**Hand-over note: inspection robot for a rental firm**

The customer rents inspection equipment to data centres, by the week. They want a self-driving robot that patrols server aisles, reads lamps and labels on the cabinets, finds hot spots, samples the air, and lets a remote engineer talk to staff through a screen. Their units are trucked between sites, knocked about, and handled by people with little training.

Volume is 120 a year. It is a premium product: uptime counts for more than price.

**Needs**
- At most 650 x 650 mm on the floor, 1.55 m high for travel, and 110 kg.
- Turns round in a passage 800 mm wide.
- Aisles are 1.2 m wide. An inspection camera must come level with any point from 0.4 to 1.8 m up. Hot spots must be found from the floor to the top of a 2.1 m cabinet.
- Eight hours of patrol on a charge, on a 48 V system, at 135 W average.
- At least 1 m/s. From top speed it must stop within 200 mm.
- Crosses 10 mm sills and cable covers.
- A person stumbling against it, 75 N at 1.2 m from any side, must not topple it, whatever height the cameras are at.
- Emergency stop that works with the computer hung. Without power nothing may roll away or drop, yet staff must be able to push the robot aside.
- No moving gap that takes a passer-by's fingers.
- Outside plastics to UL 94 V-0.
- One technician with hand tools changes the battery or a drive wheel on site in 15 minutes.

**Fixed interface**
- The firm's docks have two spring contacts 220 mm apart, 85 mm above the floor, giving 54.6 V and 8 A. The robot backs on to them.

---

**What decides the design**

Three demands pull against each other: a low travel height with cameras up to 1.8 m, a small turning circle with a tall body, and a short stop without tipping. I reckon on 90 kg, and check the stop at 94 kg to be safe.

**1. Drive wheels in the middle, corners cut**

Two driven wheels on the centre line turn the robot on the spot, with four castors round them. Driven wheels near one end lose: with the axle 100 mm from the end, the far corner swings at about 514 mm. Even a half turn to one side then takes 514 + 276 = 790 mm, which leaves no room for error in an 800 mm passage. The base is 551 x 581 mm. Square corners would sweep 801 mm (2 x √(275.5² + 290.5²)). Cutting them by 80 mm and rounding them brings this under 700.

**2. Hub motors on sprung carriers**

Each wheel is a 170 mm hub servo, so no gearbox takes room from the battery.
- Speed: 810 deg/s x π x 0.17 m / 360 = 1.2 m/s. The driver is set to 1, for the stop.
- Torque in a stop at 2.4 m/s²: 94 x 2.4 / 2 x 0.085 = 9.6 N m a wheel, against 15 peak.

Rigid wheels among four castors would lose grip on uneven floor. Each aluminium carrier therefore slides on two 12 mm hardened posts, 12 mm down and 3 up. Four springs press with 77 N each. With the wheels' own weight the tyres carry about 390 N.

**3. The stop is limited by tipping**

At 94 kg, with the centre of mass an estimated 17 mm behind the axle and 413 high, the rear castors are held down by 922 N x 0.202 m - 390 N x 0.185 m = 114 N m. Stopping at 2.4 m/s² makes 94 x 2.4 x 0.413 = 93 N m. A 200 mm stop from 1.2 m/s needs 3.6 m/s² and makes 140 N m, which lifts them, so the wheel driver holds the robot to 1 m/s. I keep 2.4 as long as the weight sits this high. Softer springs would leave more weight on the castors, but the tyres already need a friction of 0.58.

**4. Steel below, aluminium above**

Three 6 mm steel plates at 28, 100 and 248 mm carry wheels, battery and tower, and keep the weight low. The tower is 30 mm aluminium profile between two 8 mm plates: cut to length, with slots that let lift and panels be set before tightening.

**5. A two-stage lift with one motor**

A camera running inside a fixed 1.55 m tower never reaches 1.8 m. A camera on top of a single rising mast never gets down to 0.4 m. So a mast rises 750 mm out of the tower, and a carriage rises another 750 on the mast. A second motor on the mast would add a brake and power leads to the moving cables. Instead a toothed belt runs round idlers on the mast, with one run clamped to a fixed post and the other to the carriage, which moves twice as far.

- Load: mast and head about 9.5 kg, carriage 1.3 kg with 1 kg allowed for another sensor. The carriage counts double: (9.5 + 2 x 2.3) x 9.81 = 138 N.
- Drive: a 16 x 10 ball screw needs 138 x 0.01 / (2π x 0.9) = 0.24 N m. The NEMA 23 stepper is a 1.9 N m type, and the lift is rated at 300 N.
- Holding: the 1 N m brake holds 2π x 1 / 0.01 = 628 N.
- Guiding: two 15 mm profile rails in milled seats on one backing plate.

The motor stands beside the screw, coupled by a short belt, because in line it would add its length to the tower.

**6. Cameras look out to the right**

Two cameras and two lamps on the carriage look through a long slot. A clear pane on the mast cover and another on the recess in the shell close it to fingers. Polycarbonate is opaque to heat radiation, so the thermal camera sits in the head with its own germanium lens in the open. A patrol passes each aisle in both directions.

**7. Energy and stopping circuit**

The battery holds 48 V x 28 Ah = 1,344 Wh. Eight hours at 135 W take 1,080 and leave a fifth. Stop buttons, safety lidar and safety edges open a two-channel relay without the computer. The drives ramp down, and after 0.6 s two contactors drop and the spring-applied brakes close. A selector frees the wheel brakes for pushing, with current from the battery.

**8. Covers for 120 a year**

Injection moulds this large would serve too few covers. The base covers, deck and front shell are vacuum-formed V-0 ABS. One formed tub gives both halves of the base cover. The rear shell has flat walls, so it is cut from sheet and bent hot. All leads at the tower's back end on two panels on the frame, and the shell draws off over the buttons. A third panel, on the front uprights, carries a stop button that stands out through the oval window, and the front shell draws off over it.

**Making**
- Plates and brackets: laser-cut, bent where needed; steel is powder-coated or zinc-plated.
- Carriers, bearing blocks, motor case: milled aluminium. Bearing seats are bored to H7.
- Mast and uprights: sawn extrusion, drilled and tapped.
- Head shells: printed V-0 polycarbonate, painted.
- Bought: hub servos, castors, lift motor, screw, rails, belts, battery, sensors, computer and drag chains.

**Cables**

Leads rise through five bushed holes in the foot plate. Only the front stop button's two pass through the opening ahead of them, 16 mm clear of its edge. Two drag chains lead to the mast and on to the carriage, with bend radii of 60 and 55 mm. The 6.5 mm cables need 7.5 x 6.5 = 49. The chains must keep 23 and 28 links, as their loops hang close to what lies below.

**Assembly**
1. Floor plate, posts and carriers; tighten once the carriers run freely.
2. Main plate with castors, base electrics, springs, top plate, skirts, dock contacts and deck.
3. Tower: uprights, lift on its backing plate, mast, carriage and belt. Tighten the belt anchor last, after a full stroke.
4. Equipment plate, screen and crown plate; bolt the tower to the base. Then rear and front panels, wheels, battery and harness.
5. Base covers, shells, top cap and head; then test stops and brakes.

**Check against the brief**
- Size: met, 551 x 581 x 1,404 mm of 650 x 650 x 1,550.
- Mass: about 90 kg of 110, to be weighed.
- Trucking and knocks: not shown. The shock loads on tower, lift rails and castors have to be worked out, then tested. Points to lash the robot by aren't in the model yet.
- Turning in 800 mm: met, under 700.
- Camera height: **missed** in one band. The carriage's cameras reach from 329 to 1,921 mm, and the head's up to 2,044, but from about 1.18 to 1.24 m the tower's top rim stands in front of the lens. The carriage's other camera, 92 mm higher or lower, sees that band at a slant. Clearing it would cut the tower's top ring open: does the slanted view serve the customer?
- Hot spots to 2.1 m: met on paper. With the lens 620 mm from the cabinet, the floor comes into view past the tower's edge with the mast raised by 30 to 145 mm, and with the mast fully up the view reaches about 2.41 m. In a 1.2 m aisle the robot must then drive about 130 mm off centre.
- Eight hours, 48 V, 135 W: met on paper with a new battery. Aged to 80% it holds 1,075 Wh, less than the 1,080 needed, so it must be renewed before then or be larger.
- 1 m/s: just met. The wheels could do 1.2, but the stop calls for 1.
- Stop within 200 mm: **missed**. It takes 208 mm from 1 m/s, to which the driver is set, plus reaction time; from 1.2 m/s it would take 300. The ramp must rise well above 2.5 m/s². At a friction of 0.6 even 3 takes 94 x 3 / 0.6 = 470 N on the tyres, so the springs must press harder and the weight sit below (922 x 0.202 - 470 x 0.185) / 282 = 0.35 m; whether it can has to be worked out.
- 10 mm sills: to be tested. From rest, at 94 kg, the front castors need about 230 N, all that the tyres give at a friction of 0.6, and the rear ones about 260 N. The robot must therefore take sills rolling, and back off for a run if it has stopped against one; the speed needed has to be worked out.
- 75 N at 1.2 m: to be tested. The worst case is a push to the rear with the mast up, after reversing: 883 N x (0.152 - 0.036 m for the lean) = 102 N m, or 85 N.
- Emergency stop: provided, to be tested. Two buttons are on the back. Whoever stands in front could not reach them, so a third is there, 650 mm above the floor.
- Power loss: wheels and lift are braked. The wheels hold 2 x 8 / 0.085 = 188 N, enough for 94 kg on a slope of 1 in 5. Pushing aside is **missed** with a flat battery: the selector needs its current, so the robot must first be charged a little. The main switch must be on as well. The selector must therefore feed the brakes straight from a small battery of its own, which the main one keeps charged and the robot reports when low. Its size, place and charging have to be worked out. The lift brake sits on the motor's side of the short belt, so a broken belt would let the mast down. That belt needs regular inspection. The brake must move to the screw itself, where room has to be found, and close at once when the belt breaks. This and the other changes called for in this list are still missing from the model below, and all of them hold up its release.
- Fingers: met on paper. The head's foot stands out 2 mm round the mast, and if it came right down to the top cap it would close on a finger. It therefore stops 33 mm above the cap, or 28 with the lift on its buffers; a finger needs 25 (ISO 13854). The gap round the mast is 5.5 mm, and up to 8.5 at its front corners, too narrow for the 12 mm test finger (IEC 61032). The last 60 mm run at 10 mm/s.
- V-0: **missed** in part. The large covers are V-0 ABS, drawn 3 mm thick, but forming thins their corners: the grade must be V-0 at the thinnest spot, to be measured on the first ones. The head complies, in a polycarbonate rated V-0 from 1.5 mm, as its lip is only 1.7 thick, and so does the block behind the dock contacts, where acetal would burn. The light strips, the safety edges and the housings of the bought sensors and switches are unrated, and must be changed for types that are V-0 at their thickness.
- 15-minute exchange: to be tested. The battery slides out behind the rear cover. A wheel needs both covers off and the robot raised, as its clamp is reached from below. Each robot comes with a toe jack that enters the 25 mm under the skirts, and with stands, to hold it over the technician's hands; both have yet to enter the parts list.
- Reading lamps and labels, screen and air sampling: provided, to be tested in use.
- Docks: copper plates 220 mm apart span the 85 mm height. They lie 10 mm inside the safety edge, so the dock's contacts must reach under it; to be tested. The firm must tell us how far they stand out; if that is too little, the plates must move outward.
- Cost: not costed.

design.py (build123d, millimetres) builds the pieces and their assembly, and ends with product, the parts list, where each made piece names the folder of its shop programs. Its other words: bodies: what moves as one, the first standing still; joins: how the copies of a body hold; joints: a tree, each at 0 in the pose drawn; stops: copies that meet at the end of a range; couples: gears, screws, belts and cables; rolls: how it runs on the floor; springs: their two ends; cables: drawn only; order: each copy with the way it comes from, and how far; show: about six seconds of the product at work; along: threaded on before the wire is fixed; yearly: how many are made in a year; spec: the ratings, loads, sizes and flows of such a product; drives: what moves each axis; tools: tool points with their payload; unit: two parts of one bought reducer or screw; tolerances: datums, sizes and fits that matter, by piece. Part 1 of 5:

FILE: design.py
"""Data centre inspection robot: two hub motors, a two-stage camera lift and formed covers."""
import math
from functools import cache

from build123d import *

WIDTH, LENGTH, HEIGHT = 551, 581, 1404
STROKE = 750  # of each lift stage
WALL = 3  # formed covers
SHEET = 3  # bent brackets; also their inside radius
DRAFT = 3
GLUE = 0.1  # bond line
EDGE_BREAK = 0.3  # on cut metal edges that a hand meets

# Base covers
CORNER_CUT, CORNER_R = 80, 60
RIM_Z, STRIP_Z, STRIP_H, COVER_TOP = 105, 126, 16, 194
STRIP_INSET, STRIP_T = 6, 3  # the wall stands back by the inset at the light strip
EDGE_H, EDGE_LEAD_Y = 19, -165  # the dark band under the strip is a safety edge, which is touched first
COVER_LIP, SHELF, SHELF_CUT, SHELF_NOTCH = 26, 68, 60, 184  # the flange on top floors the lidar's slot; notched for lidar and battery
HALF_GAP = 0.5  # from a seam to the edge of a cover
BAND_INSET, BAND_TOP, BAND_START = 14, 209, 50  # the lidar looks through the open slot under the deck; a band fills it behind
DECK_INSET, DECK_EAVE, DECK_TOP = 10, 212, 257
DECK_HALF, DECK_FRONT, DECK_REAR, DECK_CUT, DECK_R = 214, -212, 232, 28, 16
DECK_HOLE_W, DECK_HOLE_L, DECK_MID = 364, 410, 10
SKIRT_W, SKIRT_R, SKIRT_Z, SKIRT_TOP = 412, 66, 25, 99
REAR_SKIRT_W = 492  # round the rear castors' wider track
SKIRT_L, SKIRT_MID, SKIRT_END = 536, -8, 100  # set forward, round the castors
SONAR_X, SONAR_Z, SONAR_PITCH, SONAR_D, SONAR_HOLES = 142, 179, 22, 16, 50
BLOCK_W, BLOCK_H, BLOCK_INSET = 30, 11, 22  # bonded screw blocks

# Tower covers
FOOT_Z, TOP_Z = 258, 1219
FRONT_Y, SEAM_Y, REAR_Y = -205, 20, 225
FOOT_HALF, TOP_HALF = 208, 181  # at the seam
FRONT_R, SLOPE_R, REAR_R = 40, 16, 35
LEAN, KNEE_Z, KNEE_R = 25, 948, 130  # the front leans back under the screen
OVAL_W, OVAL_H, OVAL_Z, OVAL_LAP, OVAL_T = 138, 466, 685, 6, 5
LENS_Z, LENS_D, LENS_SEAT, LENS_BORE, LENS_GLASS = 850, 46, 40, 32, 35
INLET_X, INLET_Z, INLET_D = -18, 728, 10
BEZEL_W, BEZEL_H, BEZEL_T, BEZEL_R, BEZEL_EDGE, BEZEL_S = 352, 268, 12, (38, 18), 5, 163  # R: below and above; S: up the slope from the knee
VIEW_W, VIEW_H, BEZEL_LIP, DISPLAY_S = 296, 168, 2.5, 168
GLASS_W, GLASS_H, GLASS_T, GLASS_TOP = 304, 184, 2, BEZEL_T - BEZEL_LIP - 0.5  # lies under the lip
DISPLAY_W, DISPLAY_H, DISPLAY_BACK, DISPLAY_PLUGS = 298, 176, 22, (-40, 24, -34)
FACE_S, FACE_D, MIC_S, MIC_PITCH, MIC_D = 277, 10, 58, 17, 3
NOTCH_W, NOTCH_Z, NOTCH_R = 308, 988, 8  # opening behind the bezel
SLOT_W, SLOT_Y, SLOT_Z0, SLOT_Z1 = 66, 122, 295, 1195  # the cameras' slot in the right side
SLOT_Z = (SLOT_Z0 + SLOT_Z1) / 2
RECESS_X, RECESS_W, RECESS_T, RECESS_FLARE, RECESS_MOUTH = -111.5, 93, 1.5, 10, 110  # it lies on the floor of a black recess
RECESS_TAB, RECESS_TAB_Y, RECESS_SCREW_X = (30, 32), 108, -132
GUARD_PANE, TAPE_T = (SLOT_W + 20, SLOT_Z1 - SLOT_Z0 + 16, 2), 1  # the foam tape under it lets the pane grow
BOSS_D, BOSS_H = 20, 15
FRONT_BOSS_Z, REAR_BOSS_Z = (305, 800), (400, 700, 1000)
STRIP_SCREW_Z = range(325, 1200, 140)  # they hold the narrow strip between the seam and the cameras' slot
SIDE_SCREW_Z, SIDE_SCREW_OFF, SHELL_HOLE = STRIP_SCREW_Z[::3], 11, 5  # from the seam; the holes let the plastic grow
STOP_X, STOP_Z, SWITCH_Z, SERVICE_X, PANEL_HOLE = 80, 1150, 330, 50, 22.3  # on the back; 22 mm operators to IEC 60947-5-1
FAN_X, FAN_Z, FAN_HOLES, FAN_BORE, SPEAKER_HOLES, SPEAKER_BORE, INTAKE_Z = 55, 1075, 71.5, 76, 56, 56, 450
PANEL_Y, PANEL_LEG, PANEL_EDGE = REAR_Y - WALL - 3, 39, 15  # two panels on the frame carry all that is wired at the back
SWITCH_PANEL_Z, STOP_PANEL_Z = (SWITCH_Z - 30, SWITCH_Z + 30), (FAN_Z - 45, STOP_Z + 40)
FRONT_STOP_Z, FRONT_PANEL_Y = 650, FRONT_Y + OVAL_T + 3  # the front stop button stands out through the oval window
FRONT_PANEL_Z = (FRONT_STOP_Z - 30, FRONT_STOP_Z + 30)
KNOB_HOLE, MUSHROOM_HOLE = 36, 44  # the rear shell draws off over the operators
VENT_W, VENT_PITCH = 6, 11

# Head
HEAD_W, HEAD_FOOT, HEAD_D, HEAD_Y, HEAD_Z, HEAD_EAVE = 222, 212, 124, 110, 1255, 1372  # it stops 33 above the top cap, where a finger needs 25
HEAD_TAPER = (HEAD_W - HEAD_FOOT) / 2 / (HEAD_EAVE - HEAD_Z)
CAP_ROOM = 5.5  # round the mast
HEAD_R, HEAD_EDGE, HEAD_WALL, HEAD_SEAM = 24, 14, 2.5, 95
EYE_X, EYE_Z, EYE_D, EYE_SEAT, EYE_BORE, EYE_GLASS = 71, 1309, 24, 20, 15, 17
LENS_RING, EYE_RING = (LENS_D, LENS_SEAT, LENS_BORE, LENS_GLASS), (EYE_D, EYE_SEAT, EYE_BORE, EYE_GLASS)
RING_RISE, RING_SINK, PANE_T = 1, 3, 2
HEAD_CAMERA_Z = 1294  # in the head's right side
# The thermal camera's own germanium lens stands out of the head's right side. It dips, and over the stroke sees a rack from the floor
# to 52U from 620 away
THERMAL_Z, THERMAL_DIP, THERMAL_RISE, THERMAL_BOSS, THERMAL_SEAT = 1340, 20, 3, 40, 7

# Chassis
PLATE, FLOOR_Z, MAIN_Z, ROOF_Z = 6, 28, 100, 248
FLOOR_TOP, MAIN_TOP, ROOF_TOP = FLOOR_Z + PLATE, MAIN_Z + PLATE, ROOF_Z + PLATE
FLOOR_W, FLOOR_L, SPINE_W, BAND_L = SKIRT_W - 10, SKIRT_L - 10, 96, 244
EAR_W, EAR_L, SWING_R, ACCESS_D = REAR_SKIRT_W - 10, 22, 80, 10
MAIN_INSET, WELL_X, WELL_L, WELL_CORNER = 11.5, 115, 180, 3  # the wells are open to the sides, where the wheels pull out
POST, POST_THREAD = 20, 15
LOWER_POSTS = [(sx * (w / 2 - WALL - POST / 2), SKIRT_MID + sy * (BAND_L - EAR_L) / 2, 90 * sx) for sy, w in ((-1, SKIRT_W), (1, REAR_SKIRT_W)) for sx in (-1, 1)]
LOWER_POSTS += [(0, SKIRT_MID + sy * (SKIRT_L / 2 - WALL - POST / 2), 90 + 90 * sy) for sy in (-1, 1)]  # x, y, turn
UPPER_POSTS = [(s * x, y) for x, y in ((85, -112), (158, 102), (100, 193)) for s in (-1, 1)]
HARNESS = [(-75, -72), (75, -72)] + [(k * SERVICE_X, 184) for k in (-1, 0, 1)]
HARNESS_D, CABLE_BUSH, BUSH_RIM = 36, (24, 30, 34), 2  # the bush's bore, shank and rim
CASTOR_D, CASTOR_TRAIL, CASTOR_HOLES = 75, 24, (61.5, 51.5)
CASTOR_INSET = WALL + 64  # from the skirts' faces: as far out as they can swing
BATTERY, BATTERY_Y, BATTERY_SCREW_X = (170, 250, 96), 120, 72  # it slides out rearward on the main plate
BATTERY_PLUGS = {"status": -44, "load": -7, "dock": 30}
STRAP_T, STRAP_W, STRAP_X, STRAP_Y, STRAP_PLAY = 2, 30, 102, (35, 140), 0.5
LIDAR_Y, LIDAR_Z, LIDAR_HOLES, LIDAR_FEET, LIDAR_PLUG_END = -235, 136, (24, 44), 51, 87
# Each drop sensor looks out through the lidar's slot with a flat fan of 70 degrees. Together they watch an unbroken line on the floor
# that reaches 620 to each side, and so every wheel's track down to curves of 0.9 m radius; tighter turns are made on the spot.
DROP_X, DROP_Y, DROP_DIP, DROP_TOE = 140, -186, 27, 18
DROP_W, DROP_BEND, DROP_LEG, DROP_SENSOR, DROP_HOLES = 42, 23, 32, (22, 18, 14), 32
CHARGE_W, CHARGE_T, CHARGE_H, CHARGE_Y, CONTACT_X, CONTACT_W, CONTACT_H = 260, 16, 40, 269, 110, 36, 64
CONTACT_ROOM = 3  # the main plate is cut back from the live contacts

# Drive wheels and suspension
WHEEL_D, WHEEL_W, TRACK, RIM_D = 170, 46, 476, 140
AXLE_Z, AXLE_D, AXLE_FLATS, AXLE_CLAMP_T = WHEEL_D / 2, 17, 14, 8
GUIDE_X, GUIDE_Y, GUIDE_D = 174, 40, 12
DROOP, BUMP = 12, 3  # pushed from the side, the robot leans 2.3 degrees and then stands on the near tyre, which holds it up to 215 N m
CARRIER_W, CARRIER_L, CARRIER_H, CARRIER_Z = 34, 114, 90, 78.5
BUSH_D, BUSH_L, SLEEVE_D, PAD_T, SEAT_D, SEAT_T = 21, 30, 22, 4, 32, 3  # LM12UU ball bushes
BUSH_FLOOR, BUSH_PLAY, POST_HOLE = 3, 0.2, 14  # two bushes and a spacer lie in each H7 seat, between its floor and the bush plate
BUSH_SPACER = (POST_HOLE, BUSH_D - 0.4, CARRIER_H - BUSH_FLOOR - 2 * BUSH_L - BUSH_PLAY)
GUIDE_PLAY, SLEEVE_BORE, SEAT_BORE, AXLE_SLOT = 0.04, 11.93, 12.2, AXLE_D + 0.2
GUIDE_SEAT, GUIDE_SINK = 12.05, 2  # counterbores in the floor plate space the posts
GUIDE_Z = FLOOR_TOP - GUIDE_SINK
# Each spring presses with 77 N: the tyres carry 390 N, and the castors keep 530 N, which gives 113 N m against the 93 of a stop.
SPRING_D, SPRING_WIRE, SPRING_COILS, SPRING_FREE = 30, 3, 9, 86
CARRIER_TOP = CARRIER_Z + CARRIER_H
SPRING_Z = CARRIER_TOP + SHEET + PAD_T
SPRING_L = ROOF_Z - SEAT_T - SPRING_Z

# Tower frame
DECK_PLATE, PROFILE = 8, 30
BASE_Z, CROWN_Z = ROOF_TOP + DECK_PLATE, TOP_Z - DECK_PLATE
FRAME_X, SPINE_X, SPINE_Y = 128, 105, -24
SHORT_Y, BACK_Y = FRONT_Y + WALL + BOSS_H + PROFILE / 2, REAR_Y - WALL - BOSS_H - PROFILE / 2
SHORT_TOP, ANCHOR_X, ANCHOR_Y, ANCHOR_TOP = 940, 79, 103, 1110  # the mast passes the anchor post with 8 all round
KEY_D, KEY_SEAT, KEY_OFF = 8, 7.98, 13.5  # two dowels stand in its slots, and keep it from turning
GROOVE, GROOVE_LIP, GROOVE_DEEP, CORE_D = 8.2, 2.2, 9, 6.8  # 30 mm profile with slot 8
FOOT_W, FOOT_L, CROWN_W, CROWN_FRONT, CROWN_REAR = 296, 406, 300, -72, 210
EQUIP_W, EQUIP_Z, EQUIP_H, EQUIP_T, EQUIP_X = 236, 450, 540, 6, 48
EQUIP_FACE = SPINE_Y - PROFILE / 2 - EQUIP_T
BRACKET_Z, BRACKET_TAB, BRACKET_END = 690, 160, -20
SEAM_RAIL_W, SEAM_RAIL_D, SEAM_SCREW_X, SEAM_SCREW_PITCH = 44, 15, 140, 16  # backs the shells' edges
BOARD_L, BOARD_W, BOARD_T, BOARD_R, BOARD_HOLES, STANDOFF = 100, 80, 1.6, 3, (90, 70), 8
CONTROL_PLUGS = {name: (13.8 * (k - 2.5), y) for y, row in ((-32, ("supply", "can in", "can out", "bus a", "bus b", "status")),
                                                       (32, ("light a", "light b", "coil", "input a", "input b", "debug"))) for k, name in enumerate(row)}
POWER_PLUGS = {"in": (-20, 28), "drive": (20, 28), **{f"out {k + 1}": (16 * k - 32, -30) for k in range(5)}}

# Lift stage 1
BACKING_W, BACKING_T, BACKING_Z, BACKING_TOP, BACKING_FACE = 240, 10, 268, 1205, 1
RAIL_X, RAIL_Z, RAIL_L, RAIL_PITCH, RAIL_W, RAIL_SEAT = 70, 270, 930, 60, 15, 18
RAIL_DATUM = RAIL_X - RAIL_W / 2  # each rail is pushed against the inner shoulder of its seat
BLOCK_Z, BLOCK_TOP, BLOCK_HOLES = (313, 410), 28, 26
SCREW_Y, SHOULDER_Z, THREAD_L, LEAD, NUT_Z = 25, 321, 840, 10, 352
HOUSING_W, HOUSING_D, HOUSING_H, CAP_T, CAP_HOLES = 90, 46, 20, 4, 34
FIXED_SEAT, END_SEAT, SHOULDER_BORE, CAP_GAP = 28, 26, 24, 0.2  # the cap bears on the outer rings, clear of the block
FIXED_Z, FLOAT_Z = SHOULDER_Z - HOUSING_H - CAP_GAP, SHOULDER_Z + THREAD_L - 3
NUT_BLOCK, NUT_BORE, SPACER = (54, 46, 44), 28.5, (12.1, 17, 6)
BAR_W, BAR_H, BAR_Z = 34, 159, 282
LAND, LAND_TOP = 0.5, 446  # the mast is skimmed flat where the bars and the nut block bear
BUFFER_D, BUFFER_H, BUFFER_Y, BUFFER_STUD = 15, 15, 38, 6  # met 5 past each end of the stroke
LIMIT_X, LIMIT_OFF, LIMIT_GAP, LIMIT_PITCH = 41, 1, 1.5, 1  # the flag reaches a switch 1 past each end of the stroke; M8 x 1
FLAG_T, FLAG_H, FLAG_SLOT = 2, 44, 3
PULLEY_TEETH, PULLEY_PITCH, CENTRES, PULLEY_Z = 30, 3, 82.5, 285
MOTOR_Y, MOTOR_Z, NEMA, NEMA_PILOT = SCREW_Y - CENTRES, 292, 47.14, 38.1  # NEMA 23 face
CASE_W, CASE_L, CASE_ROOF, TUNNEL_W, PILOT_BORE = 84, 76, 6, 40, NEMA_PILOT + 0.1
GUARD_Z, GUARD_H = 330, 425

# Drag chains. The first leads from the frame to the mast, the second on to the carriage.
FLEX_D, LAMP_LEAD_D = 6.5, 4.5  # chain-rated Ethernet and USB cable, which bends to 7.5 diameters; the lamps' lead
CHAIN_T, CHAIN_END, CHAIN_FLOOR, CHAIN_ROOM, CHAIN_HOLES = 18, 30, 6.5, 10, 18
CHAIN_W, CHAIN_R, CHAIN_OFF, CHAIN_LANES = 48, 60, 62, (-17.5, -10.5, -3.5, 3.5, 10.5, 17.5)
CHAIN_X = RAIL_X + BAR_W / 2 + CHAIN_OFF
MINI_CHAIN_W, MINI_CHAIN_R, MINI_CHAIN_Y, MINI_CHAIN_Z, MINI_CHAIN_LANES = 26, 55, 146, 405, (-6, 1, 7)
CHAIN_LINKS, CHAIN_PITCH = 23, 25  # its loop hangs clear of the foot plate with the mast down
MINI_CHAIN_LINKS, MINI_CHAIN_PITCH = 28, 20  # its loop hangs clear of the leads that enter the mast
CHAIN_ARM_H, CHAIN_ARM_FOOT = 40, 24  # the carriage's arm passes between the cameras' plugs

# Mast and lift stage 2
MAST_Z, MAST_TOP, MAST_Y, MAST_W, MAST_WEB = 272, 1254, 50, 205, 4
ARM_T, ARM_END, RIB_X, RIB_W, RIB_Y = 6, 80, 38, 16, 58
HOOD_T, HOOD_START, HOOD_BACK = 1.5, 58, 170
MINI_Z, MINI_L, MINI_PITCH, MINI_TOP, MINI_BLOCK_Z = 295, 910, 25, 13, (325, 425)
IDLER_Z, IDLER_TEETH, BELT_PITCH, BELT_W, BELT_Y = (300, 1200), 20, 5, 15, 95
IDLER_W, IDLER_WASHER, ECCENTRIC = 20.4, 1.6, 1  # turning the two pins sets the belt's centres by 2 each way
PIN_D, PIN_JOURNAL, PIN_BORE, TOMMY_D = 16, 12, 6.4, 3
PIN_END = IDLER_W / 2 + 0.2  # the washer bears on the pin, and leaves the bearings this play
BELT_T, CLAMP_T, CLAMP_HOLES, CLAMP_Z, ANCHOR_Z = 3.7, 7, (21, 28), 375, 1143
BELT_BACK = round(IDLER_TEETH * BELT_PITCH / math.tau + 1.17, 1)  # from the idler's axis
ANCHOR_HOLE, ANCHOR_WASHER = 12, (8.4, 21, 4)  # the belt anchor shifts 2 each way on its post, into line with the belt
CARRIAGE_Z, CARRIAGE_H, CARRIAGE_X, CARRIAGE_END = 375, 140, -66, 158
CAMERA_Y, CAMERA_PITCH, CAMERA_L, PLUG_END = SLOT_Y, 46, 30, 59
CAMERA_W, CAMERA_HOLES, CAMERA_LENS = 40, 32, (32, 38)  # a C-mount lens, 1-32 UN: across and long
THERMAL_W, THERMAL_HOLES, THERMAL_LENS = 36, 28, (16, 20)
LAMP_W, LAMP_OFF, LAMP_HOLES = 12, 26, 100
LAMP_T = CAMERA_LENS[1] - SHEET  # lamps and lenses end close behind the panes, so that the lamps' mirror images lie outside the cameras' view
CAMERA_PATTERN = [(s * CAMERA_HOLES / 2, s * CAMERA_HOLES / 2) for s in (-1, 1)]
THERMAL_PATTERN = [(s * THERMAL_HOLES / 2, 0) for s in (-1, 1)]
TAB_Z, HEAD_TAB_Y, HEAD_REAR_Y, HEAD_SCREW_X = 1273, 57, 163, 86  # a driver reaches the front screws under the camera's lens
PORT_W, PORT_H, PORT_R, TRIM_T, GROMMET = 60, 30, 10, 2, (24, 30, 37, 33)  # the cables' ways into mast and head

# Threads: pitch, and clearance hole
PITCH = {3: 0.5, 4: 0.7, 5: 0.8, 6: 1, 8: 1.25}
CLEAR = {3: 3.4, 4: 4.5, 5: 5.5, 6: 6.6, 8: 9}
KEY = {3: 2.5, 4: 3, 5: 4, 6: 5, 8: 6}
SMALL_KEY = {3: 2, 4: 2.5, 5: 3, 6: 4, 8: 5}
INSERT_HOLE, DOWEL_SEAT, DOWEL_FIT = 5.6, 4.98, 5.03  # for an M4 insert, 6.3 over its knurl; for the pressed and the free end of a 5 mm dowel
UP, DOWN, AHEAD, BEHIND, LEFT, RIGHT = (0, 0, 1), (0, 0, -1), (0, -1, 0), (0, 1, 0), (1, 0, 0), (-1, 0, 0)
ON, UNDER = (Align.CENTER, Align.CENTER, Align.MIN), (Align.CENTER, Align.CENTER, Align.MAX)
BOTH = (-1, 1)
CUT = Mode.SUBTRACT


def facing(way, points):
    """Places whose z points that way; on an upright face their y points up."""
    across = LEFT if way in (UP, DOWN) else Vector(UP).cross(Vector(way))
    return [Plane(p, x_dir=across, z_dir=way).location for p in points]


def grid(a, b, about=(0, 0)):
    return [(about[0] + i * a / 2, about[1] + j * b / 2) for i in BOTH for j in BOTH]


def level(way, z, points):
    return facing(way, [(p[0], p[1], z) for p in points])


def upright(way, y, points):
    return facing(way, [(x, y, z) for x, z in points])


def abeam(way, x, points):
    return facing(way, [(x, y, z) for y, z in points])


def on(places, points, z=0):
    """A pattern, repeated on each of the places."""
    return [place * Pos(u, v, z) for place in places for u, v in points]


def local(origin, places):
    return [origin.inverse() * place for place in places]


def slope(degrees):
    return math.tan(math.radians(degrees))


def cover_inset(z):
    return STRIP_INSET + (z - STRIP_Z) * slope(DRAFT)


def tower_half(z):
    return FOOT_HALF + (TOP_HALF - FOOT_HALF) * (z - FOOT_Z) / (TOP_Z - FOOT_Z)


def head_half(z):
    return HEAD_FOOT / 2 + (z - HEAD_Z) * HEAD_TAPER


def on_side(s, half, z):
    """A place on the tower's left or right side, ahead of the seam (half = -1) or behind it."""
    outward = Vector(s, half * slope(DRAFT), (FOOT_HALF - TOP_HALF) / (TOP_Z - FOOT_Z))
    return facing(outward, [(s * (tower_half(z) - SIDE_SCREW_OFF * slope(DRAFT)), SEAM_Y + half * SIDE_SCREW_OFF, z)])[0]


# Where the pieces stand
HALVES = [Rot(0, 0, 0), Rot(0, 0, 180)]  # front and rear
SIDES = [Rot(0, 0, 0), Rot(0, 0, 180)]  # left and right
FLOOR_AT = Pos(0, SKIRT_MID, FLOOR_Z)
MAIN_AT, ROOF_AT, FOOT_AT, CROWN_AT = (Pos(0, 0, z) for z in (MAIN_Z, ROOF_Z, ROOF_TOP, CROWN_Z))
COVER_AT, DECK_AT, SKIRT_AT = Pos(0, 0, RIM_Z), Pos(0, 0, BAND_TOP), Pos(0, SKIRT_MID, SKIRT_Z)
SHELL_AT, CAP_AT = Pos(0, SEAM_Y, FOOT_Z), Pos(0, 0, TOP_Z)
SLOPE_AT = Pos(0, FRONT_Y, KNEE_Z) * Rot(90 - LEAN, 0, 0)
BEZEL_AT, DISPLAY_AT = SLOPE_AT * Pos(0, BEZEL_S), SLOPE_AT * Pos(0, DISPLAY_S)
OVAL_AT = upright(AHEAD, FRONT_Y + OVAL_T, [(0, OVAL_Z)])[0]
HEAD_AT, HEAD_PLATE_AT = Pos(0, HEAD_Y, HEAD_Z), Pos(0, HEAD_Y, MAST_TOP)
BRACKET_AT = Pos(0, SHORT_Y + PROFILE / 2, BRACKET_Z)
BACKING_AT = Pos(0, 0, BACKING_Z)
EQUIP_AT = upright(AHEAD, EQUIP_FACE + EQUIP_T, [(0, EQUIP_Z + EQUIP_H / 2)])[0]
MAST_AT = Pos(0, MAST_Y, MAST_Z)
CARRIAGE_AT = Pos(-RIB_X, RIB_Y + MINI_TOP, CARRIAGE_Z)
ANCHOR_AT = Pos(ANCHOR_X, ANCHOR_Y, ANCHOR_TOP)
ANCHOR_KEYS = level(UP, ROOF_TOP, [(ANCHOR_X, ANCHOR_Y + s * KEY_OFF) for s in BOTH])
FIXED_AT, FLOAT_AT, NUT_AT = (Pos(0, SCREW_Y, z) for z in (FIXED_Z, FLOAT_Z, NUT_Z))
CASE_AT = Pos(0, MOTOR_Y, BASE_Z)
CHARGE_AT = Pos(0, CHARGE_Y, MAIN_Z - CHARGE_H)
GUARD_AT = Pos(SPINE_X + PROFILE / 2, SPINE_Y, GUARD_Z)
CHAIN_AT = Pos(RAIL_X + BAR_W / 2, MAST_Y, BAR_Z + BAR_H / 2)
CHAIN_ARM_AT = Pos(MAST_W / 2 - CHAIN_T - 2 * MINI_CHAIN_R, CARRIAGE_AT.position.Y + SHEET, CARRIAGE_Z)
CHAIN_ENDS = [Pos(0, -2 * CHAIN_R * fast, STROKE / 2 * fast) * upright(BEHIND, MAST_Y, [(CHAIN_X, CHAIN_AT.position.Z)])[0] for fast in (1, 0)]  # fixed, moving
CHAIN_ENDS += abeam(RIGHT, MAST_W / 2, [(MINI_CHAIN_Y, MINI_CHAIN_Z + STROKE / 2)]) + abeam(LEFT, CHAIN_ARM_AT.position.X, [(MINI_CHAIN_Y, MINI_CHAIN_Z)])
BARS = [Pos(s * RAIL_X, BLOCK_TOP, BAR_Z + BAR_H / 2) * Rot(0, 90 - 90 * s, 0) for s in BOTH]
CARRIERS = [side * Pos(GUIDE_X, 0, CARRIER_Z) for side in SIDES]
HUBS = [side * abeam(LEFT, TRACK / 2, [(0, AXLE_Z)])[0] for side in SIDES]
GUIDES = [(s * GUIDE_X, s * t * GUIDE_Y) for s in (1, -1) for t in BOTH]
CASTORS = [Pos(sx * (w / 2 - CASTOR_INSET), SKIRT_MID + sy * (SKIRT_L / 2 - CASTOR_INSET), MAIN_Z) for sx in BOTH for sy, w in zip(BOTH, (SKIRT_W, REAR_SKIRT_W))]
STRAPS = [Pos(0, y, MAIN_TOP) for y in STRAP_Y]
BATTERY_AT, RECESS_AT = Pos(0, BATTERY_Y, MAIN_TOP), Pos(RECESS_X, SLOT_Y, BASE_Z)
FLAG_AT = Pos(RAIL_X - BAR_W / 2, MAST_Y, BAR_Z + BAR_H / 2)
SEAM_RAILS = [Pos(0, SEAM_Y, BASE_Z) * side for side in SIDES]
PORT_AT = abeam(LEFT, MAST_W / 2 + HOOD_T, [(SLOT_Y + 3, MAST_Z + 28)])[0]
GROMMET_AT = HEAD_PLATE_AT * Pos(70, 25, SHEET)
SONARS = [half * Pos(s * SONAR_X, -LENGTH / 2 + cover_inset(SONAR_Z), SONAR_Z) * Rot(90 - DRAFT, 0, 0) for half in HALVES for s in BOTH]
# Their screws lie outside the skirts: the front cover's at its corners and sides, the rear one's at its end and sides
COVER_BLOCKS = [half * place for half in HALVES for s in BOTH for place in (
    Pos(s * (WIDTH - CORNER_CUT) / 2, (CORNER_CUT - LENGTH) / 2, MAIN_TOP) * Rot(0, 0, 45 * s) * Pos(0, BLOCK_INSET) if half is HALVES[0] else
    Pos(s * 152, BLOCK_INSET - LENGTH / 2, MAIN_TOP),
    Pos(s * (WIDTH / 2 - BLOCK_INSET), -125, MAIN_TOP) * Rot(0, 0, 90 * s))]
EDGE_LEAD = abeam(LEFT, cover_inset(RIM_Z + EDGE_H / 2) - WIDTH / 2, [(EDGE_LEAD_Y, RIM_Z + EDGE_H / 2)])[0]
DROP_BRACKETS = [Pos(s * DROP_X, DROP_Y, ROOF_Z) * Rot(0, 0, s * DROP_TOE) for s in BOTH]
DROPS = [b * Pos(0, -DROP_BEND, -SHEET / 2) * Rot(DROP_DIP, 0, 0) * Pos(0, DROP_SENSOR[1] / 2 - DROP_LEG, -SHEET / 2) * Rot(0, 180, 0) for b in DROP_BRACKETS]
CONTACTS = upright(BEHIND, CHARGE_Y + CHARGE_T / 2, [(s * CONTACT_X, MAIN_Z - CHARGE_H + 2) for s in BOTH])
SHORT_UPRIGHTS = [(s * FRAME_X, SHORT_Y) for s in BOTH]
TALL_UPRIGHTS = [(s * x, y) for x, y in ((SPINE_X, SPINE_Y), (FRAME_X, BACK_Y)) for s in BOTH]
RAIL_BLOCKS = upright(BEHIND, 0, [(s * RAIL_X, z) for s in BOTH for z in BLOCK_Z])
MINI_BLOCKS = upright(BEHIND, RIB_Y, [(-RIB_X, z) for z in MINI_BLOCK_Z])
IDLERS = upright(BEHIND, BELT_Y, [(RIB_X, z) for z in IDLER_Z])
CLAMPS = abeam(LEFT, RIB_X - BELT_BACK, [(BELT_Y, CLAMP_Z)]) + abeam(RIGHT, RIB_X + BELT_BACK, [(BELT_Y, ANCHOR_Z)])
CAMERAS = abeam(RIGHT, CARRIAGE_X + SHEET, [(CAMERA_Y, z) for z in (CARRIAGE_Z - CAMERA_PITCH, CARRIAGE_Z + CAMERA_PITCH, HEAD_CAMERA_Z)])
THERMAL_AT = abeam((-1, 0, -slope(THERMAL_DIP)), -head_half(THERMAL_Z), [(CAMERA_Y, THERMAL_Z)])[0] * Pos(0, 0, THERMAL_RISE - THERMAL_LENS[1])
LAMPS = abeam(RIGHT, CARRIAGE_X, [(SLOT_Y + s * LAMP_OFF, CARRIAGE_Z) for s in BOTH])
EYES = upright(AHEAD, HEAD_Y - HEAD_D / 2, [(s * EYE_X, EYE_Z) for s in BOTH])
LENSES = [OVAL_AT * Pos(0, LENS_Z - OVAL_Z, OVAL_T)] + abeam((-1, 0, -HEAD_TAPER), -head_half(HEAD_CAMERA_Z), [(CAMERA_Y, HEAD_CAMERA_Z)])
NETWORK_CAMERA, SAMPLER = upright(AHEAD, SHORT_Y + PROFILE / 2, [(0, LENS_Z), (INLET_X, INLET_Z)])
FRONT_BOSSES = upright(BEHIND, FRONT_Y + WALL, [(s * FRAME_X, z) for s in BOTH for z in FRONT_BOSS_Z])
REAR_BOSSES = upright(AHEAD, REAR_Y - WALL, [(s * FRAME_X, z) for s in BOTH for z in REAR_BOSS_Z])
SWITCH_PANEL_AT, STOP_PANEL_AT = (Pos(0, PANEL_Y, low) for low, _ in (SWITCH_PANEL_Z, STOP_PANEL_Z))
FRONT_PANEL_AT = Pos(0, FRONT_PANEL_Y, FRONT_PANEL_Z[0]) * Rot(0, 0, 180)
STOP_BUTTONS = upright(BEHIND, PANEL_Y, [(s * STOP_X, STOP_Z) for s in BOTH]) + upright(AHEAD, FRONT_PANEL_Y, [(0, FRONT_STOP_Z)])
MAIN_SWITCH = upright(BEHIND, PANEL_Y, [(0, SWITCH_Z)])
BRAKE_RELEASE, CHARGE_SOCKET = (upright(BEHIND, PANEL_Y, [(s * SERVICE_X, SWITCH_Z)]) for s in BOTH)
SWITCHES = MAIN_SWITCH + BRAKE_RELEASE + CHARGE_SOCKET
FANS = upright(BEHIND, PANEL_Y - SHEET, [(s * FAN_X, FAN_Z) for s in BOTH])
SPEAKER = upright(BEHIND, PANEL_Y - SHEET, [(0, STOP_Z)])
LIMITS = upright(BEHIND, BACKING_FACE + 2, [(LIMIT_X, FLAG_AT.position.Z + z) for z in (-FLAG_H / 2 - LIMIT_OFF, FLAG_H / 2 + STROKE + LIMIT_OFF)])
BUFFERS = level(UP, BASE_Z, [(s * RAIL_X, BUFFER_Y) for s in BOTH]) + level(DOWN, CROWN_Z, [(s * RAIL_X, BUFFER_Y) for s in BOTH])
MINI_BUFFERS = upright(BEHIND, RIB_Y, [(-RIB_X, MINI_Z - 6), (-RIB_X, MINI_Z + MINI_L + 6)])


def on_equipment_plate(x, z, turn=90):
    return upright(AHEAD, EQUIP_FACE, [(x, z)])[0] * Rot(0, 0, turn)


def on_main_plate(x, y, turn=0):
    return Pos(x, y, MAIN_TOP) * Rot(0, 0, turn)


# Bought boxes with a mounting flange at each end: length, width, height, places and sockets
FLANGE_T, FLANGE_L = 3, 11
UNITS = {
    "Wheel driver": ((126, 96, 32), [on_main_plate(-165, -166)], 7),
    "Safety relay": ((140, 90, 23), [on_main_plate(163, -166)], 9),
    "Drive contactor": ((72, 42, 48), [on_main_plate(x, -54, -90) for x in (88, 42)], 3),
    "Inrush limiter": ((72, 42, 26), [on_main_plate(-85, -54, 90)], 3),
    "Regulator": ((84, 62, 30), [on_main_plate(-11.5, -60, 90)], 5),
    "Charge relay": ((72, 30, 32), [on_main_plate(175, 129)], 4),
    "Inertial unit": ((40, 36, 14), [on_main_plate(-205, 125)], 2),
    "Stepper driver": ((106, 76, 34), [on_equipment_plate(EQUIP_X, 520)], 5),
    "Converter": ((106, 70, 36), [on_equipment_plate(-EQUIP_X, 520)], 5),
    "Network switch": ((144, 76, 28), [on_equipment_plate(EQUIP_X, 782)], 9),
    "Router": ((100, 70, 26), [on_equipment_plate(-EQUIP_X, 782)], 2),
    "Computer": ((150, 110, 52), [on_equipment_plate(0, 922, 0)], 9),
}
BASE_UNITS, TOWER_UNITS = list(UNITS)[:7], list(UNITS)[7:]
CONTROLLERS = [on_main_plate(-175, 187), on_equipment_plate(EQUIP_X, 645)]
POWER_BOARDS = [on_main_plate(175, 187), on_equipment_plate(-EQUIP_X, 645)]


def unit_screws(names):
    return [screw for n in names for screw in on(UNITS[n][1], [(s * (UNITS[n][0][0] + FLANGE_L) / 2, 0) for s in BOTH], FLANGE_T)]


# Screws stand where their heads bear; the holes of the pieces follow them
FLOOR_SCREWS = level(DOWN, FLOOR_Z, LOWER_POSTS + GUIDES)
MAIN_SCREWS = level(UP, MAIN_TOP, LOWER_POSTS)
POST_SCREWS = level(DOWN, MAIN_Z, UPPER_POSTS)
ROOF_SCREWS = level(UP, ROOF_TOP, UPPER_POSTS + GUIDES)
STRAP_SCREWS = on(STRAPS, [(s * STRAP_X, 0) for s in BOTH], STRAP_T)
BATTERY_SCREWS = on([BATTERY_AT], [(s * BATTERY_SCREW_X, BATTERY[1] / 2 + 7) for s in BOTH], FLANGE_T)
CASTOR_SCREWS = on([c * Rot(180, 0, 0) for c in CASTORS], grid(*CASTOR_HOLES), 2.5)
AXLE_SCREWS = on([c * Rot(180, 0, 0) for c in CARRIERS], grid(15, 30), CARRIER_Z - AXLE_Z + AXLE_FLATS / 2 + AXLE_CLAMP_T)
BUSH_PLATE_SCREWS = on(CARRIERS, [(0, s * 14) for s in BOTH], CARRIER_H + SHEET)
LIDAR_SCREWS = level(DOWN, LIDAR_Z - SHEET, grid(*LIDAR_HOLES, (0, LIDAR_Y)))
LIDAR_FOOT_SCREWS = level(UP, MAIN_TOP + SHEET, grid(2 * LIDAR_FEET, 30, (0, LIDAR_Y)))
DROP_SCREWS = on(DROPS, [(s * DROP_HOLES / 2, 0) for s in BOTH], FLANGE_T)
DROP_BRACKET_SCREWS = on([b * Rot(0, 180, 0) for b in DROP_BRACKETS], [(s * 12, 0) for s in BOTH], SHEET)
CHARGE_SCREWS = level(UP, MAIN_TOP, [(s * CONTACT_X, CHARGE_Y - 2) for s in BOTH])
CONTACT_SCREWS = on(CONTACTS, [(s * 10, 12) for s in BOTH], SHEET)
TERMINAL_SCREWS = [c * Pos(0, CONTACT_H - 7) * Rot(0, 180, 0) * Pos(0, 0, 1) for c in CONTACTS]
STANDOFFS = on([CONTROLLERS[0], POWER_BOARDS[0], CONTROLLERS[1], POWER_BOARDS[1]], grid(*BOARD_HOLES))
SKIRT_SCREWS = [Pos(x, y, (FLOOR_TOP + MAIN_Z) / 2) * Rot(0, 0, turn) * Rot(90, 0, 0) * Pos(0, 0, POST / 2 + WALL) for x, y, turn in LOWER_POSTS]
COVER_SCREWS = [b * Rot(180, 0, 0) * Pos(0, 0, PLATE) for b in COVER_BLOCKS]
SONAR_SCREWS = on(SONARS, [(s * SONAR_HOLES / 2, 0) for s in BOTH])
DECK_SCREWS = level(UP, DECK_TOP, grid(DECK_HOLE_W + 20, 240, (0, DECK_MID)))
TOWER_BOLTS = level(UP, BASE_Z, [(s * x, y) for x, y in ((132, -110), (132, 135), (80, 190)) for s in BOTH])
UPRIGHT_SCREWS = level(DOWN, ROOF_TOP, SHORT_UPRIGHTS + TALL_UPRIGHTS + [(ANCHOR_X, ANCHOR_Y)])
CROWN_SCREWS = level(UP, TOP_Z, TALL_UPRIGHTS)
BACKING_SCREWS = upright(BEHIND, BACKING_FACE, [(s * SPINE_X, z) for s in BOTH for z in range(290, 1200, 295)])
RAIL_SCREWS = upright(BEHIND, 9.7, [(s * RAIL_X, z) for s in BOTH for z in range(RAIL_Z + 15, RAIL_Z + RAIL_L, RAIL_PITCH)])
HOUSING_SCREWS = upright(AHEAD, BACKING_FACE - BACKING_T, [(s * 25, z + HOUSING_H / 2) for z in (FIXED_Z, FLOAT_Z) for s in BOTH])
DOWELS = upright(AHEAD, BACKING_FACE + 8, [(s * 37, z + HOUSING_H / 2) for z in (FIXED_Z, FLOAT_Z) for s in BOTH])
CAP_SCREWS = level(UP, SHOULDER_Z + CAP_T, grid(CAP_HOLES, CAP_HOLES, (0, SCREW_Y)))
NUT_SCREWS = [NUT_AT * Rot(180, 0, turn) * Pos(19, 0, 10) for turn in range(45, 360, 90)]
NUT_BLOCK_SCREWS = upright(BEHIND, MAST_Y + MAST_WEB, grid(40, 14, (0, NUT_Z + 29)))
SLIDER_SCREWS = on(RAIL_BLOCKS, grid(BLOCK_HOLES, BLOCK_HOLES), MAST_Y + MAST_WEB)
MOTOR_SCREWS = level(UP, MOTOR_Z + 5, grid(NEMA, NEMA, (0, MOTOR_Y)))
CASE_SCREWS = level(UP, MOTOR_Z, grid(CASE_W - 14, 40, (0, MOTOR_Y)))
MINI_SCREWS = upright(BEHIND, RIB_Y + 3.5, [(-RIB_X, z) for z in range(MINI_Z + 5, MINI_Z + MINI_L, 2 * MINI_PITCH)])
CARRIAGE_SCREWS = on(MINI_BLOCKS, grid(20, 15), MINI_TOP + SHEET)
IDLER_SCREWS = on(IDLERS, [(ECCENTRIC, 0)], PIN_END + IDLER_WASHER)
CLAMP_SCREWS = on(CLAMPS, grid(*CLAMP_HOLES), CLAMP_T)
CAMERA_SCREWS = on(CAMERAS, CAMERA_PATTERN, SHEET)
THERMAL_SCREWS = on([THERMAL_AT], THERMAL_PATTERN, THERMAL_SEAT)
LAMP_SCREWS = on([lamp * Rot(0, 180, 0) for lamp in LAMPS], [(0, s * LAMP_HOLES / 2) for s in BOTH], SHEET)
HOOD_SCREWS = [abeam((s, 0, 0), s * (MAST_W / 2 + HOOD_T), [(70, z)])[0] for s in BOTH for z in range(300, 1200, 290)]
CHAIN_SCREWS = [CHAIN_AT * Pos(SHEET, -15, s * 15) * Rot(0, 90, 0) for s in BOTH]
CHAIN_SCREWS += [CHAIN_ARM_AT * Pos(CHAIN_ARM_FOOT - 8, SHEET, s * 12) * Rot(-90, 0, 0) for s in BOTH]
FLAG_SCREWS = [FLAG_AT * Pos(-FLAG_T, -15, s * 15) * Rot(0, -90, 0) for s in BOTH]
CHAIN_END_SCREWS = [end * Rot(0, 180, 0) * Pos(0, s * CHAIN_HOLES / 2, t) for end, t in zip(CHAIN_ENDS, (SHEET, SHEET, HOOD_T, SHEET)) for s in BOTH]
GUARD_SCREWS = abeam(LEFT, SPINE_X + PROFILE / 2 + SHEET, [(SPINE_Y, GUARD_Z + z) for z in (30, GUARD_H - 70)])
EQUIP_SCREWS = upright(AHEAD, EQUIP_FACE, [(s * SPINE_X, z) for s in BOTH for z in (EQUIP_Z + 20, EQUIP_Z + EQUIP_H - 20)])
BRACKET_SCREWS = upright(BEHIND, SHORT_Y + PROFILE / 2 + SHEET, [(s * FRAME_X, z) for s in BOTH for z in (BRACKET_Z + 25, SHORT_TOP - 25)])
TAB_SCREWS = level(DOWN, CROWN_Z - SHEET, [(s * 50, BRACKET_END - 12) for s in BOTH])
SEAM_HOLES = grid(2 * SEAM_SCREW_X, SEAM_SCREW_PITCH, (0, SEAM_Y))
SEAM_SCREWS = level(UP, BASE_Z + SHEET, SEAM_HOLES) + level(DOWN, CROWN_Z - SHEET, SEAM_HOLES)
RECESS_HOLES = [(RECESS_SCREW_X, RECESS_TAB_Y + s * 8) for s in BOTH]
RECESS_SCREWS = level(UP, BASE_Z + RECESS_T, RECESS_HOLES) + level(DOWN, CROWN_Z - RECESS_T, RECESS_HOLES)
SENSOR_SCREWS = on([u * Rot(0, 180, 0) for u in (NETWORK_CAMERA, SAMPLER)], [(s * 22, 0) for s in BOTH], SHEET)
DISPLAY_SCREWS = on([DISPLAY_AT * Rot(0, 180, 0)], grid(266, 110), DISPLAY_BACK + SHEET)
FRONT_SCREWS = [on_side(s, -1, z) for s in BOTH for z in SIDE_SCREW_Z]
REAR_SIDE_SCREWS = [on_side(s, 1, z) for s, row in zip(BOTH, (STRIP_SCREW_Z, SIDE_SCREW_Z)) for z in row]
PANEL_SCREWS = [screw for s in BOTH for y, (low, high) in ((BACK_Y, SWITCH_PANEL_Z), (BACK_Y, STOP_PANEL_Z), (SHORT_Y, FRONT_PANEL_Z))
                for screw in abeam((s, 0, 0), s * (FRAME_X + PROFILE / 2 + SHEET), [(y, low + PANEL_EDGE), (y, high - PANEL_EDGE)])]
REAR_SCREWS = [b * Rot(0, 180, 0) * Pos(0, 0, WALL) for b in REAR_BOSSES]
FAN_SCREWS = on(FANS, grid(FAN_HOLES, FAN_HOLES), SHEET)
SPEAKER_SCREWS = on(SPEAKER, grid(SPEAKER_HOLES, SPEAKER_HOLES), SHEET)
TOP_SCREWS = level(UP, TOP_Z + WALL, grid(2 * FRAME_X, 120, (0, 75)))
HEAD_PLATE_SCREWS = level(UP, MAST_TOP + SHEET, grid(MAST_W - ARM_T, 8, (0, ARM_END - 8)))
HEAD_FRONT_SCREWS = upright(BEHIND, HEAD_TAB_Y + SHEET, [(s * HEAD_SCREW_X, TAB_Z) for s in BOTH])
HEAD_REAR_SCREWS = upright(BEHIND, HEAD_REAR_Y + 3, [(s * 14, TAB_Z) for s in BOTH])
DEPTH_SCREWS = upright(BEHIND, HEAD_TAB_Y + 21, [(s * 40, EYE_Z) for s in BOTH])


def sunk(places, depth):
    return [place * Pos(0, 0, -depth) for place in places]


# Features that many pieces share
def bore(d, depth):
    Cylinder(d / 2, depth, align=UNDER, mode=CUT)


def holes(origin, places, d, depth):
    with Locations(*local(origin, places)):
        bore(d, depth)


def blind_threads(origin, places, d, depth):
    """Tapped to the depth, and drilled three pitches further."""
    holes(origin, places, d, depth)
    holes(origin, places, round(d - PITCH[d], 1), depth + 3 * PITCH[d])


def countersinks(origin, places, d):
    """Seats for ISO 10642 heads."""
    with Locations(*local(origin, places)):
        Cone(0, 1.12 * d, 1.12 * d, align=UNDER, mode=CUT)


def block(x0, x1, y0, y1, z0, z1, mode=Mode.ADD):
    with Locations(((x0 + x1) / 2, (y0 + y1) / 2, (z0 + z1) / 2)):
        Box(abs(x1 - x0), abs(y1 - y0), abs(z1 - z0), mode=mode)


def disc(d, z0, z1, mode=Mode.ADD):
    with Locations((0, 0, (z0 + z1) / 2)):
        Cylinder(d / 2, abs(z1 - z0), mode=mode)


def bent(plane, points, t=SHEET, r=SHEET):
    """The section of a bent sheet, from the corners of its middle line."""
    with BuildSketch(plane) as section:
        with BuildLine() as middle:
            FilletPolyline(*points, radius=r + t / 2)
        trace(middle.line, line_width=t)
    return section.sketch


def turned(points):
    with BuildSketch(Plane.XZ) as half:
        Polygon(*points, align=None)
    return half.sketch


def at_height(shape, z):
    return shape.edges().filter_by_position(Axis.Z, z - 0.01, z + 0.01).filter_by(lambda e: e.bounding_box().size.Z < 0.01)


def octagon(z, half, front, rear, cut, r):
    with BuildSketch(Plane.XY.offset(z)) as plan:
        with Locations((0, (front + rear) / 2)):
            Rectangle(2 * half, rear - front)
        chamfer(plan.vertices(), cut)
        fillet(plan.vertices(), r)
    return plan.sketch


def base_plan(z, inset):
    return octagon(z, WIDTH / 2 - inset, inset - LENGTH / 2, LENGTH / 2 - inset, CORNER_CUT - inset * (2 - math.sqrt(2)), CORNER_R - inset)


def rear_half():
    """Takes away what lies behind the joint of two halves."""
    block(-WIDTH, WIDTH, -HALF_GAP, LENGTH, -HEIGHT, HEIGHT, CUT)


# Base covers
@cache
def cover_body(wall=0, past=0):
    """The tub of which each base cover is a half; with wall, the room inside it."""
    with BuildPart() as tub:
        loft([base_plan(z - RIM_Z, cover_inset(z) + wall) for z in (RIM_Z - past, COVER_TOP - wall)], ruled=True)
        fillet(at_height(tub, COVER_TOP - wall - RIM_Z), 4.5 - wall)
    return tub.part

def cover_opening():
    with BuildSketch(Plane.XY.offset(COVER_TOP - RIM_Z)) as opening:
        Rectangle(WIDTH - 2 * COVER_LIP, LENGTH - 2 * SHELF)
        chamfer(opening.vertices(), SHELF_CUT)
        Rectangle(SHELF_NOTCH, LENGTH - 2 * COVER_LIP)
        fillet(opening.vertices(), 10)
    return opening.sketch


@cache
def make_base_cover():
    with BuildPart() as cover:
        add(cover_body())
        add(cover_body(WALL, 1), mode=CUT)
        extrude(cover_opening(), amount=WALL + 1, both=True, mode=CUT)
        rear_half()
        holes(COVER_AT, on(SONARS[:2], [(s * SONAR_PITCH / 2, 0) for s in BOTH], 1), SONAR_D + 0.5, WALL + 2)
        holes(COVER_AT, sunk(SONAR_SCREWS[:4], -1), CLEAR[3], WALL + 2)
        holes(COVER_AT, upright(AHEAD, -LENGTH / 2, [(0, STRIP_Z + STRIP_H / 2)]), 6, 12)  # for the strip's lead
        holes(COVER_AT, sunk([EDGE_LEAD], -WALL - 1), 6, WALL + 2)  # for the safety edge's lead
    return cover.part


@cache
def make_light_strip():
    with BuildPart() as strip:
        loft([base_plan(z, cover_inset(STRIP_Z + z) - STRIP_T) for z in (0, STRIP_H)])
        loft([base_plan(z, cover_inset(STRIP_Z + z)) for z in (-1, STRIP_H + 1)], mode=CUT)
        block(-WIDTH, WIDTH, -6, LENGTH, -1, STRIP_H + 1, CUT)
    return strip.part


@cache
def make_safety_edge():
    with BuildPart() as edge:
        extrude(base_plan(0, 0), amount=EDGE_H)
        fillet(at_height(edge, EDGE_H), 3)
        loft([base_plan(z, cover_inset(RIM_Z + z)) for z in (-1, EDGE_H + 1)], mode=CUT)
        rear_half()
    return edge.part


@cache
def make_filler_band():
    with BuildPart() as band:
        extrude(base_plan(0, BAND_INSET), amount=BAND_TOP - COVER_TOP - HALF_GAP)
        extrude(base_plan(0, BAND_INSET + WALL), amount=BAND_TOP - COVER_TOP, mode=CUT)
        block(-WIDTH, WIDTH, -BAND_START, LENGTH, -1, HEIGHT, CUT)
    return band.part


@cache
def deck_body(wall=0, past=0):
    eave, top, drop = DECK_EAVE - BAND_TOP, DECK_TOP - BAND_TOP - wall, wall / 3
    ridge = octagon(top, DECK_HALF - drop, DECK_FRONT + drop, DECK_REAR - drop, DECK_CUT - drop * (2 - math.sqrt(2)), DECK_R - drop)
    with BuildPart() as deck:
        loft([base_plan(-past, DECK_INSET + wall - (eave + past) * slope(DRAFT)), base_plan(eave - 0.45 * wall, DECK_INSET + wall), ridge], ruled=True)
    return deck.part


@cache
def make_deck():
    with BuildPart() as deck:
        add(deck_body())
        add(deck_body(WALL, 1), mode=CUT)
        with BuildSketch():
            with Locations((0, DECK_MID)):
                RectangleRounded(DECK_HOLE_W, DECK_HOLE_L, 12)
        extrude(amount=DECK_TOP, mode=CUT)
        holes(DECK_AT, DECK_SCREWS, 5.5, WALL + 1)  # with room for the plastic to grow
    return deck.part


def skirt_half(width, half):
    x, y = (width - WALL) / 2, (SKIRT_L - WALL) / 2
    with BuildPart() as skirt:
        extrude(bent(Plane.XY, [(-x, -SKIRT_END), (-x, -y), (x, -y), (x, -SKIRT_END)], WALL, SKIRT_R - WALL), amount=SKIRT_TOP - SKIRT_Z, dir=UP)
        holes(SKIRT_AT * half, SKIRT_SCREWS, 5.5, WALL)
    return skirt.part


@cache
def make_skirt():
    return skirt_half(SKIRT_W, HALVES[0])


@cache
def make_rear_skirt():
    return skirt_half(REAR_SKIRT_W, HALVES[1])


@cache
def make_cover_block():
    reach = BLOCK_INSET - cover_inset(MAIN_TOP) - WALL - GLUE
    with BuildPart() as lug:
        with BuildSketch(Plane.YZ):
            Polygon((-reach, 0), (7, 0), (7, BLOCK_H), (BLOCK_H * slope(DRAFT) - reach, BLOCK_H), align=None)
        extrude(amount=BLOCK_W / 2, both=True)
        Hole(INSERT_HOLE / 2)  # M4 insert
    return lug.part


# Tower covers
def tower_plan(z, face, r, wall, past):
    """The front half of the tower at height z."""
    half, depth, start = tower_half(z) - wall, face - SEAM_Y, past - HALF_GAP
    mouth, end = half + start * slope(DRAFT), half + depth * slope(DRAFT)
    with BuildSketch(Plane.XY.offset(z - FOOT_Z)) as plan:
        Polygon((-mouth, start), (-end, depth), (end, depth), (mouth, start), align=None)
        fillet(plan.vertices().group_by(Axis.Y)[0], r - wall)
    return plan.sketch


@cache
def front_body(wall=0, past=0):
    """Upright to the knee, then leaning back; the corners tighten through the knee."""
    lean, start, r = math.radians(LEAN), KNEE_Z - KNEE_R * slope(LEAN / 2), KNEE_R - wall
    rows = [(start + r * math.sin(lean * f), FRONT_Y + KNEE_R - r * math.cos(lean * f), FRONT_R + (SLOPE_R - FRONT_R) * f * f * (3 - 2 * f))
            for f in (k / 6 for k in range(7))]
    top = (TOP_Z + past, rows[-1][1] + (TOP_Z + past - rows[-1][0]) * slope(LEAN), SLOPE_R)
    knee = [tower_plan(*row, wall, past) for row in rows]
    with BuildPart() as body:
        loft([tower_plan(FOOT_Z - past, FRONT_Y + wall, FRONT_R, wall, past), knee[0]], ruled=True)
        loft(knee)
        loft([knee[-1], tower_plan(*top, wall, past)], ruled=True)
    return body.part


def side_wall(s, wall=0):
    """The plane of the rear shell's left or right side."""
    outward = Vector(s, slope(DRAFT), (FOOT_HALF - TOP_HALF) / (TOP_Z - FOOT_Z))
    return Plane((s * (FOOT_HALF - wall), 0, 0), x_dir=Vector(UP).cross(outward), z_dir=outward)


@cache
def rear_body(wall=0, past=0):
    depth, height = REAR_Y - SEAM_Y - wall, TOP_Z - FOOT_Z
    with BuildPart() as body:
        block(-WIDTH / 2, WIDTH / 2, HALF_GAP - past, depth, -past, height + past)
        for s in BOTH:
            split(bisect_by=side_wall(s, wall), keep=Keep.BOTTOM)
        fillet(body.faces().sort_by(Axis.Y)[-1].edges().sort_by(SortBy.LENGTH)[-2:], REAR_R - wall)
    return body.part


def front_openings():
    """The oval, and the notch behind the bezel, as seen from the front."""
    with BuildSketch(Plane.XZ) as openings:
        with Locations((0, OVAL_Z - FOOT_Z)):
            SlotOverall(OVAL_H, OVAL_W, rotation=90)
        with Locations((0, NOTCH_Z - FOOT_Z)):
            RectangleRounded(NOTCH_W, TOP_Z - NOTCH_Z + 3 * NOTCH_R, NOTCH_R, align=(Align.CENTER, Align.MIN))
    return openings.sketch


@cache
def make_front_shell():
    with BuildPart() as shell:
        add(front_body())
        add(front_body(WALL, 1), mode=CUT)
        split(bisect_by=Plane.XY.offset(TOP_Z - FOOT_Z - HALF_GAP), keep=Keep.BOTTOM)
        extrude(front_openings(), amount=SEAM_Y - FRONT_Y + 1, dir=AHEAD, mode=CUT)
        holes(SHELL_AT, sunk(FRONT_SCREWS, -1), SHELL_HOLE, WALL + 2)
    return shell.part


def rear_vents():
    """Slots over the fans and the speaker, and the air intake: x, z and length of each."""
    rows = [(s * FAN_X, FAN_Z, 62, 6) for s in BOTH] + [(0, STOP_Z, 44, 4)] + [(s * FAN_X, INTAKE_Z, 62, 6) for s in BOTH]
    return [(x, z + (k - (count - 1) / 2) * VENT_PITCH, length) for x, z, length, count in rows for k in range(count)]
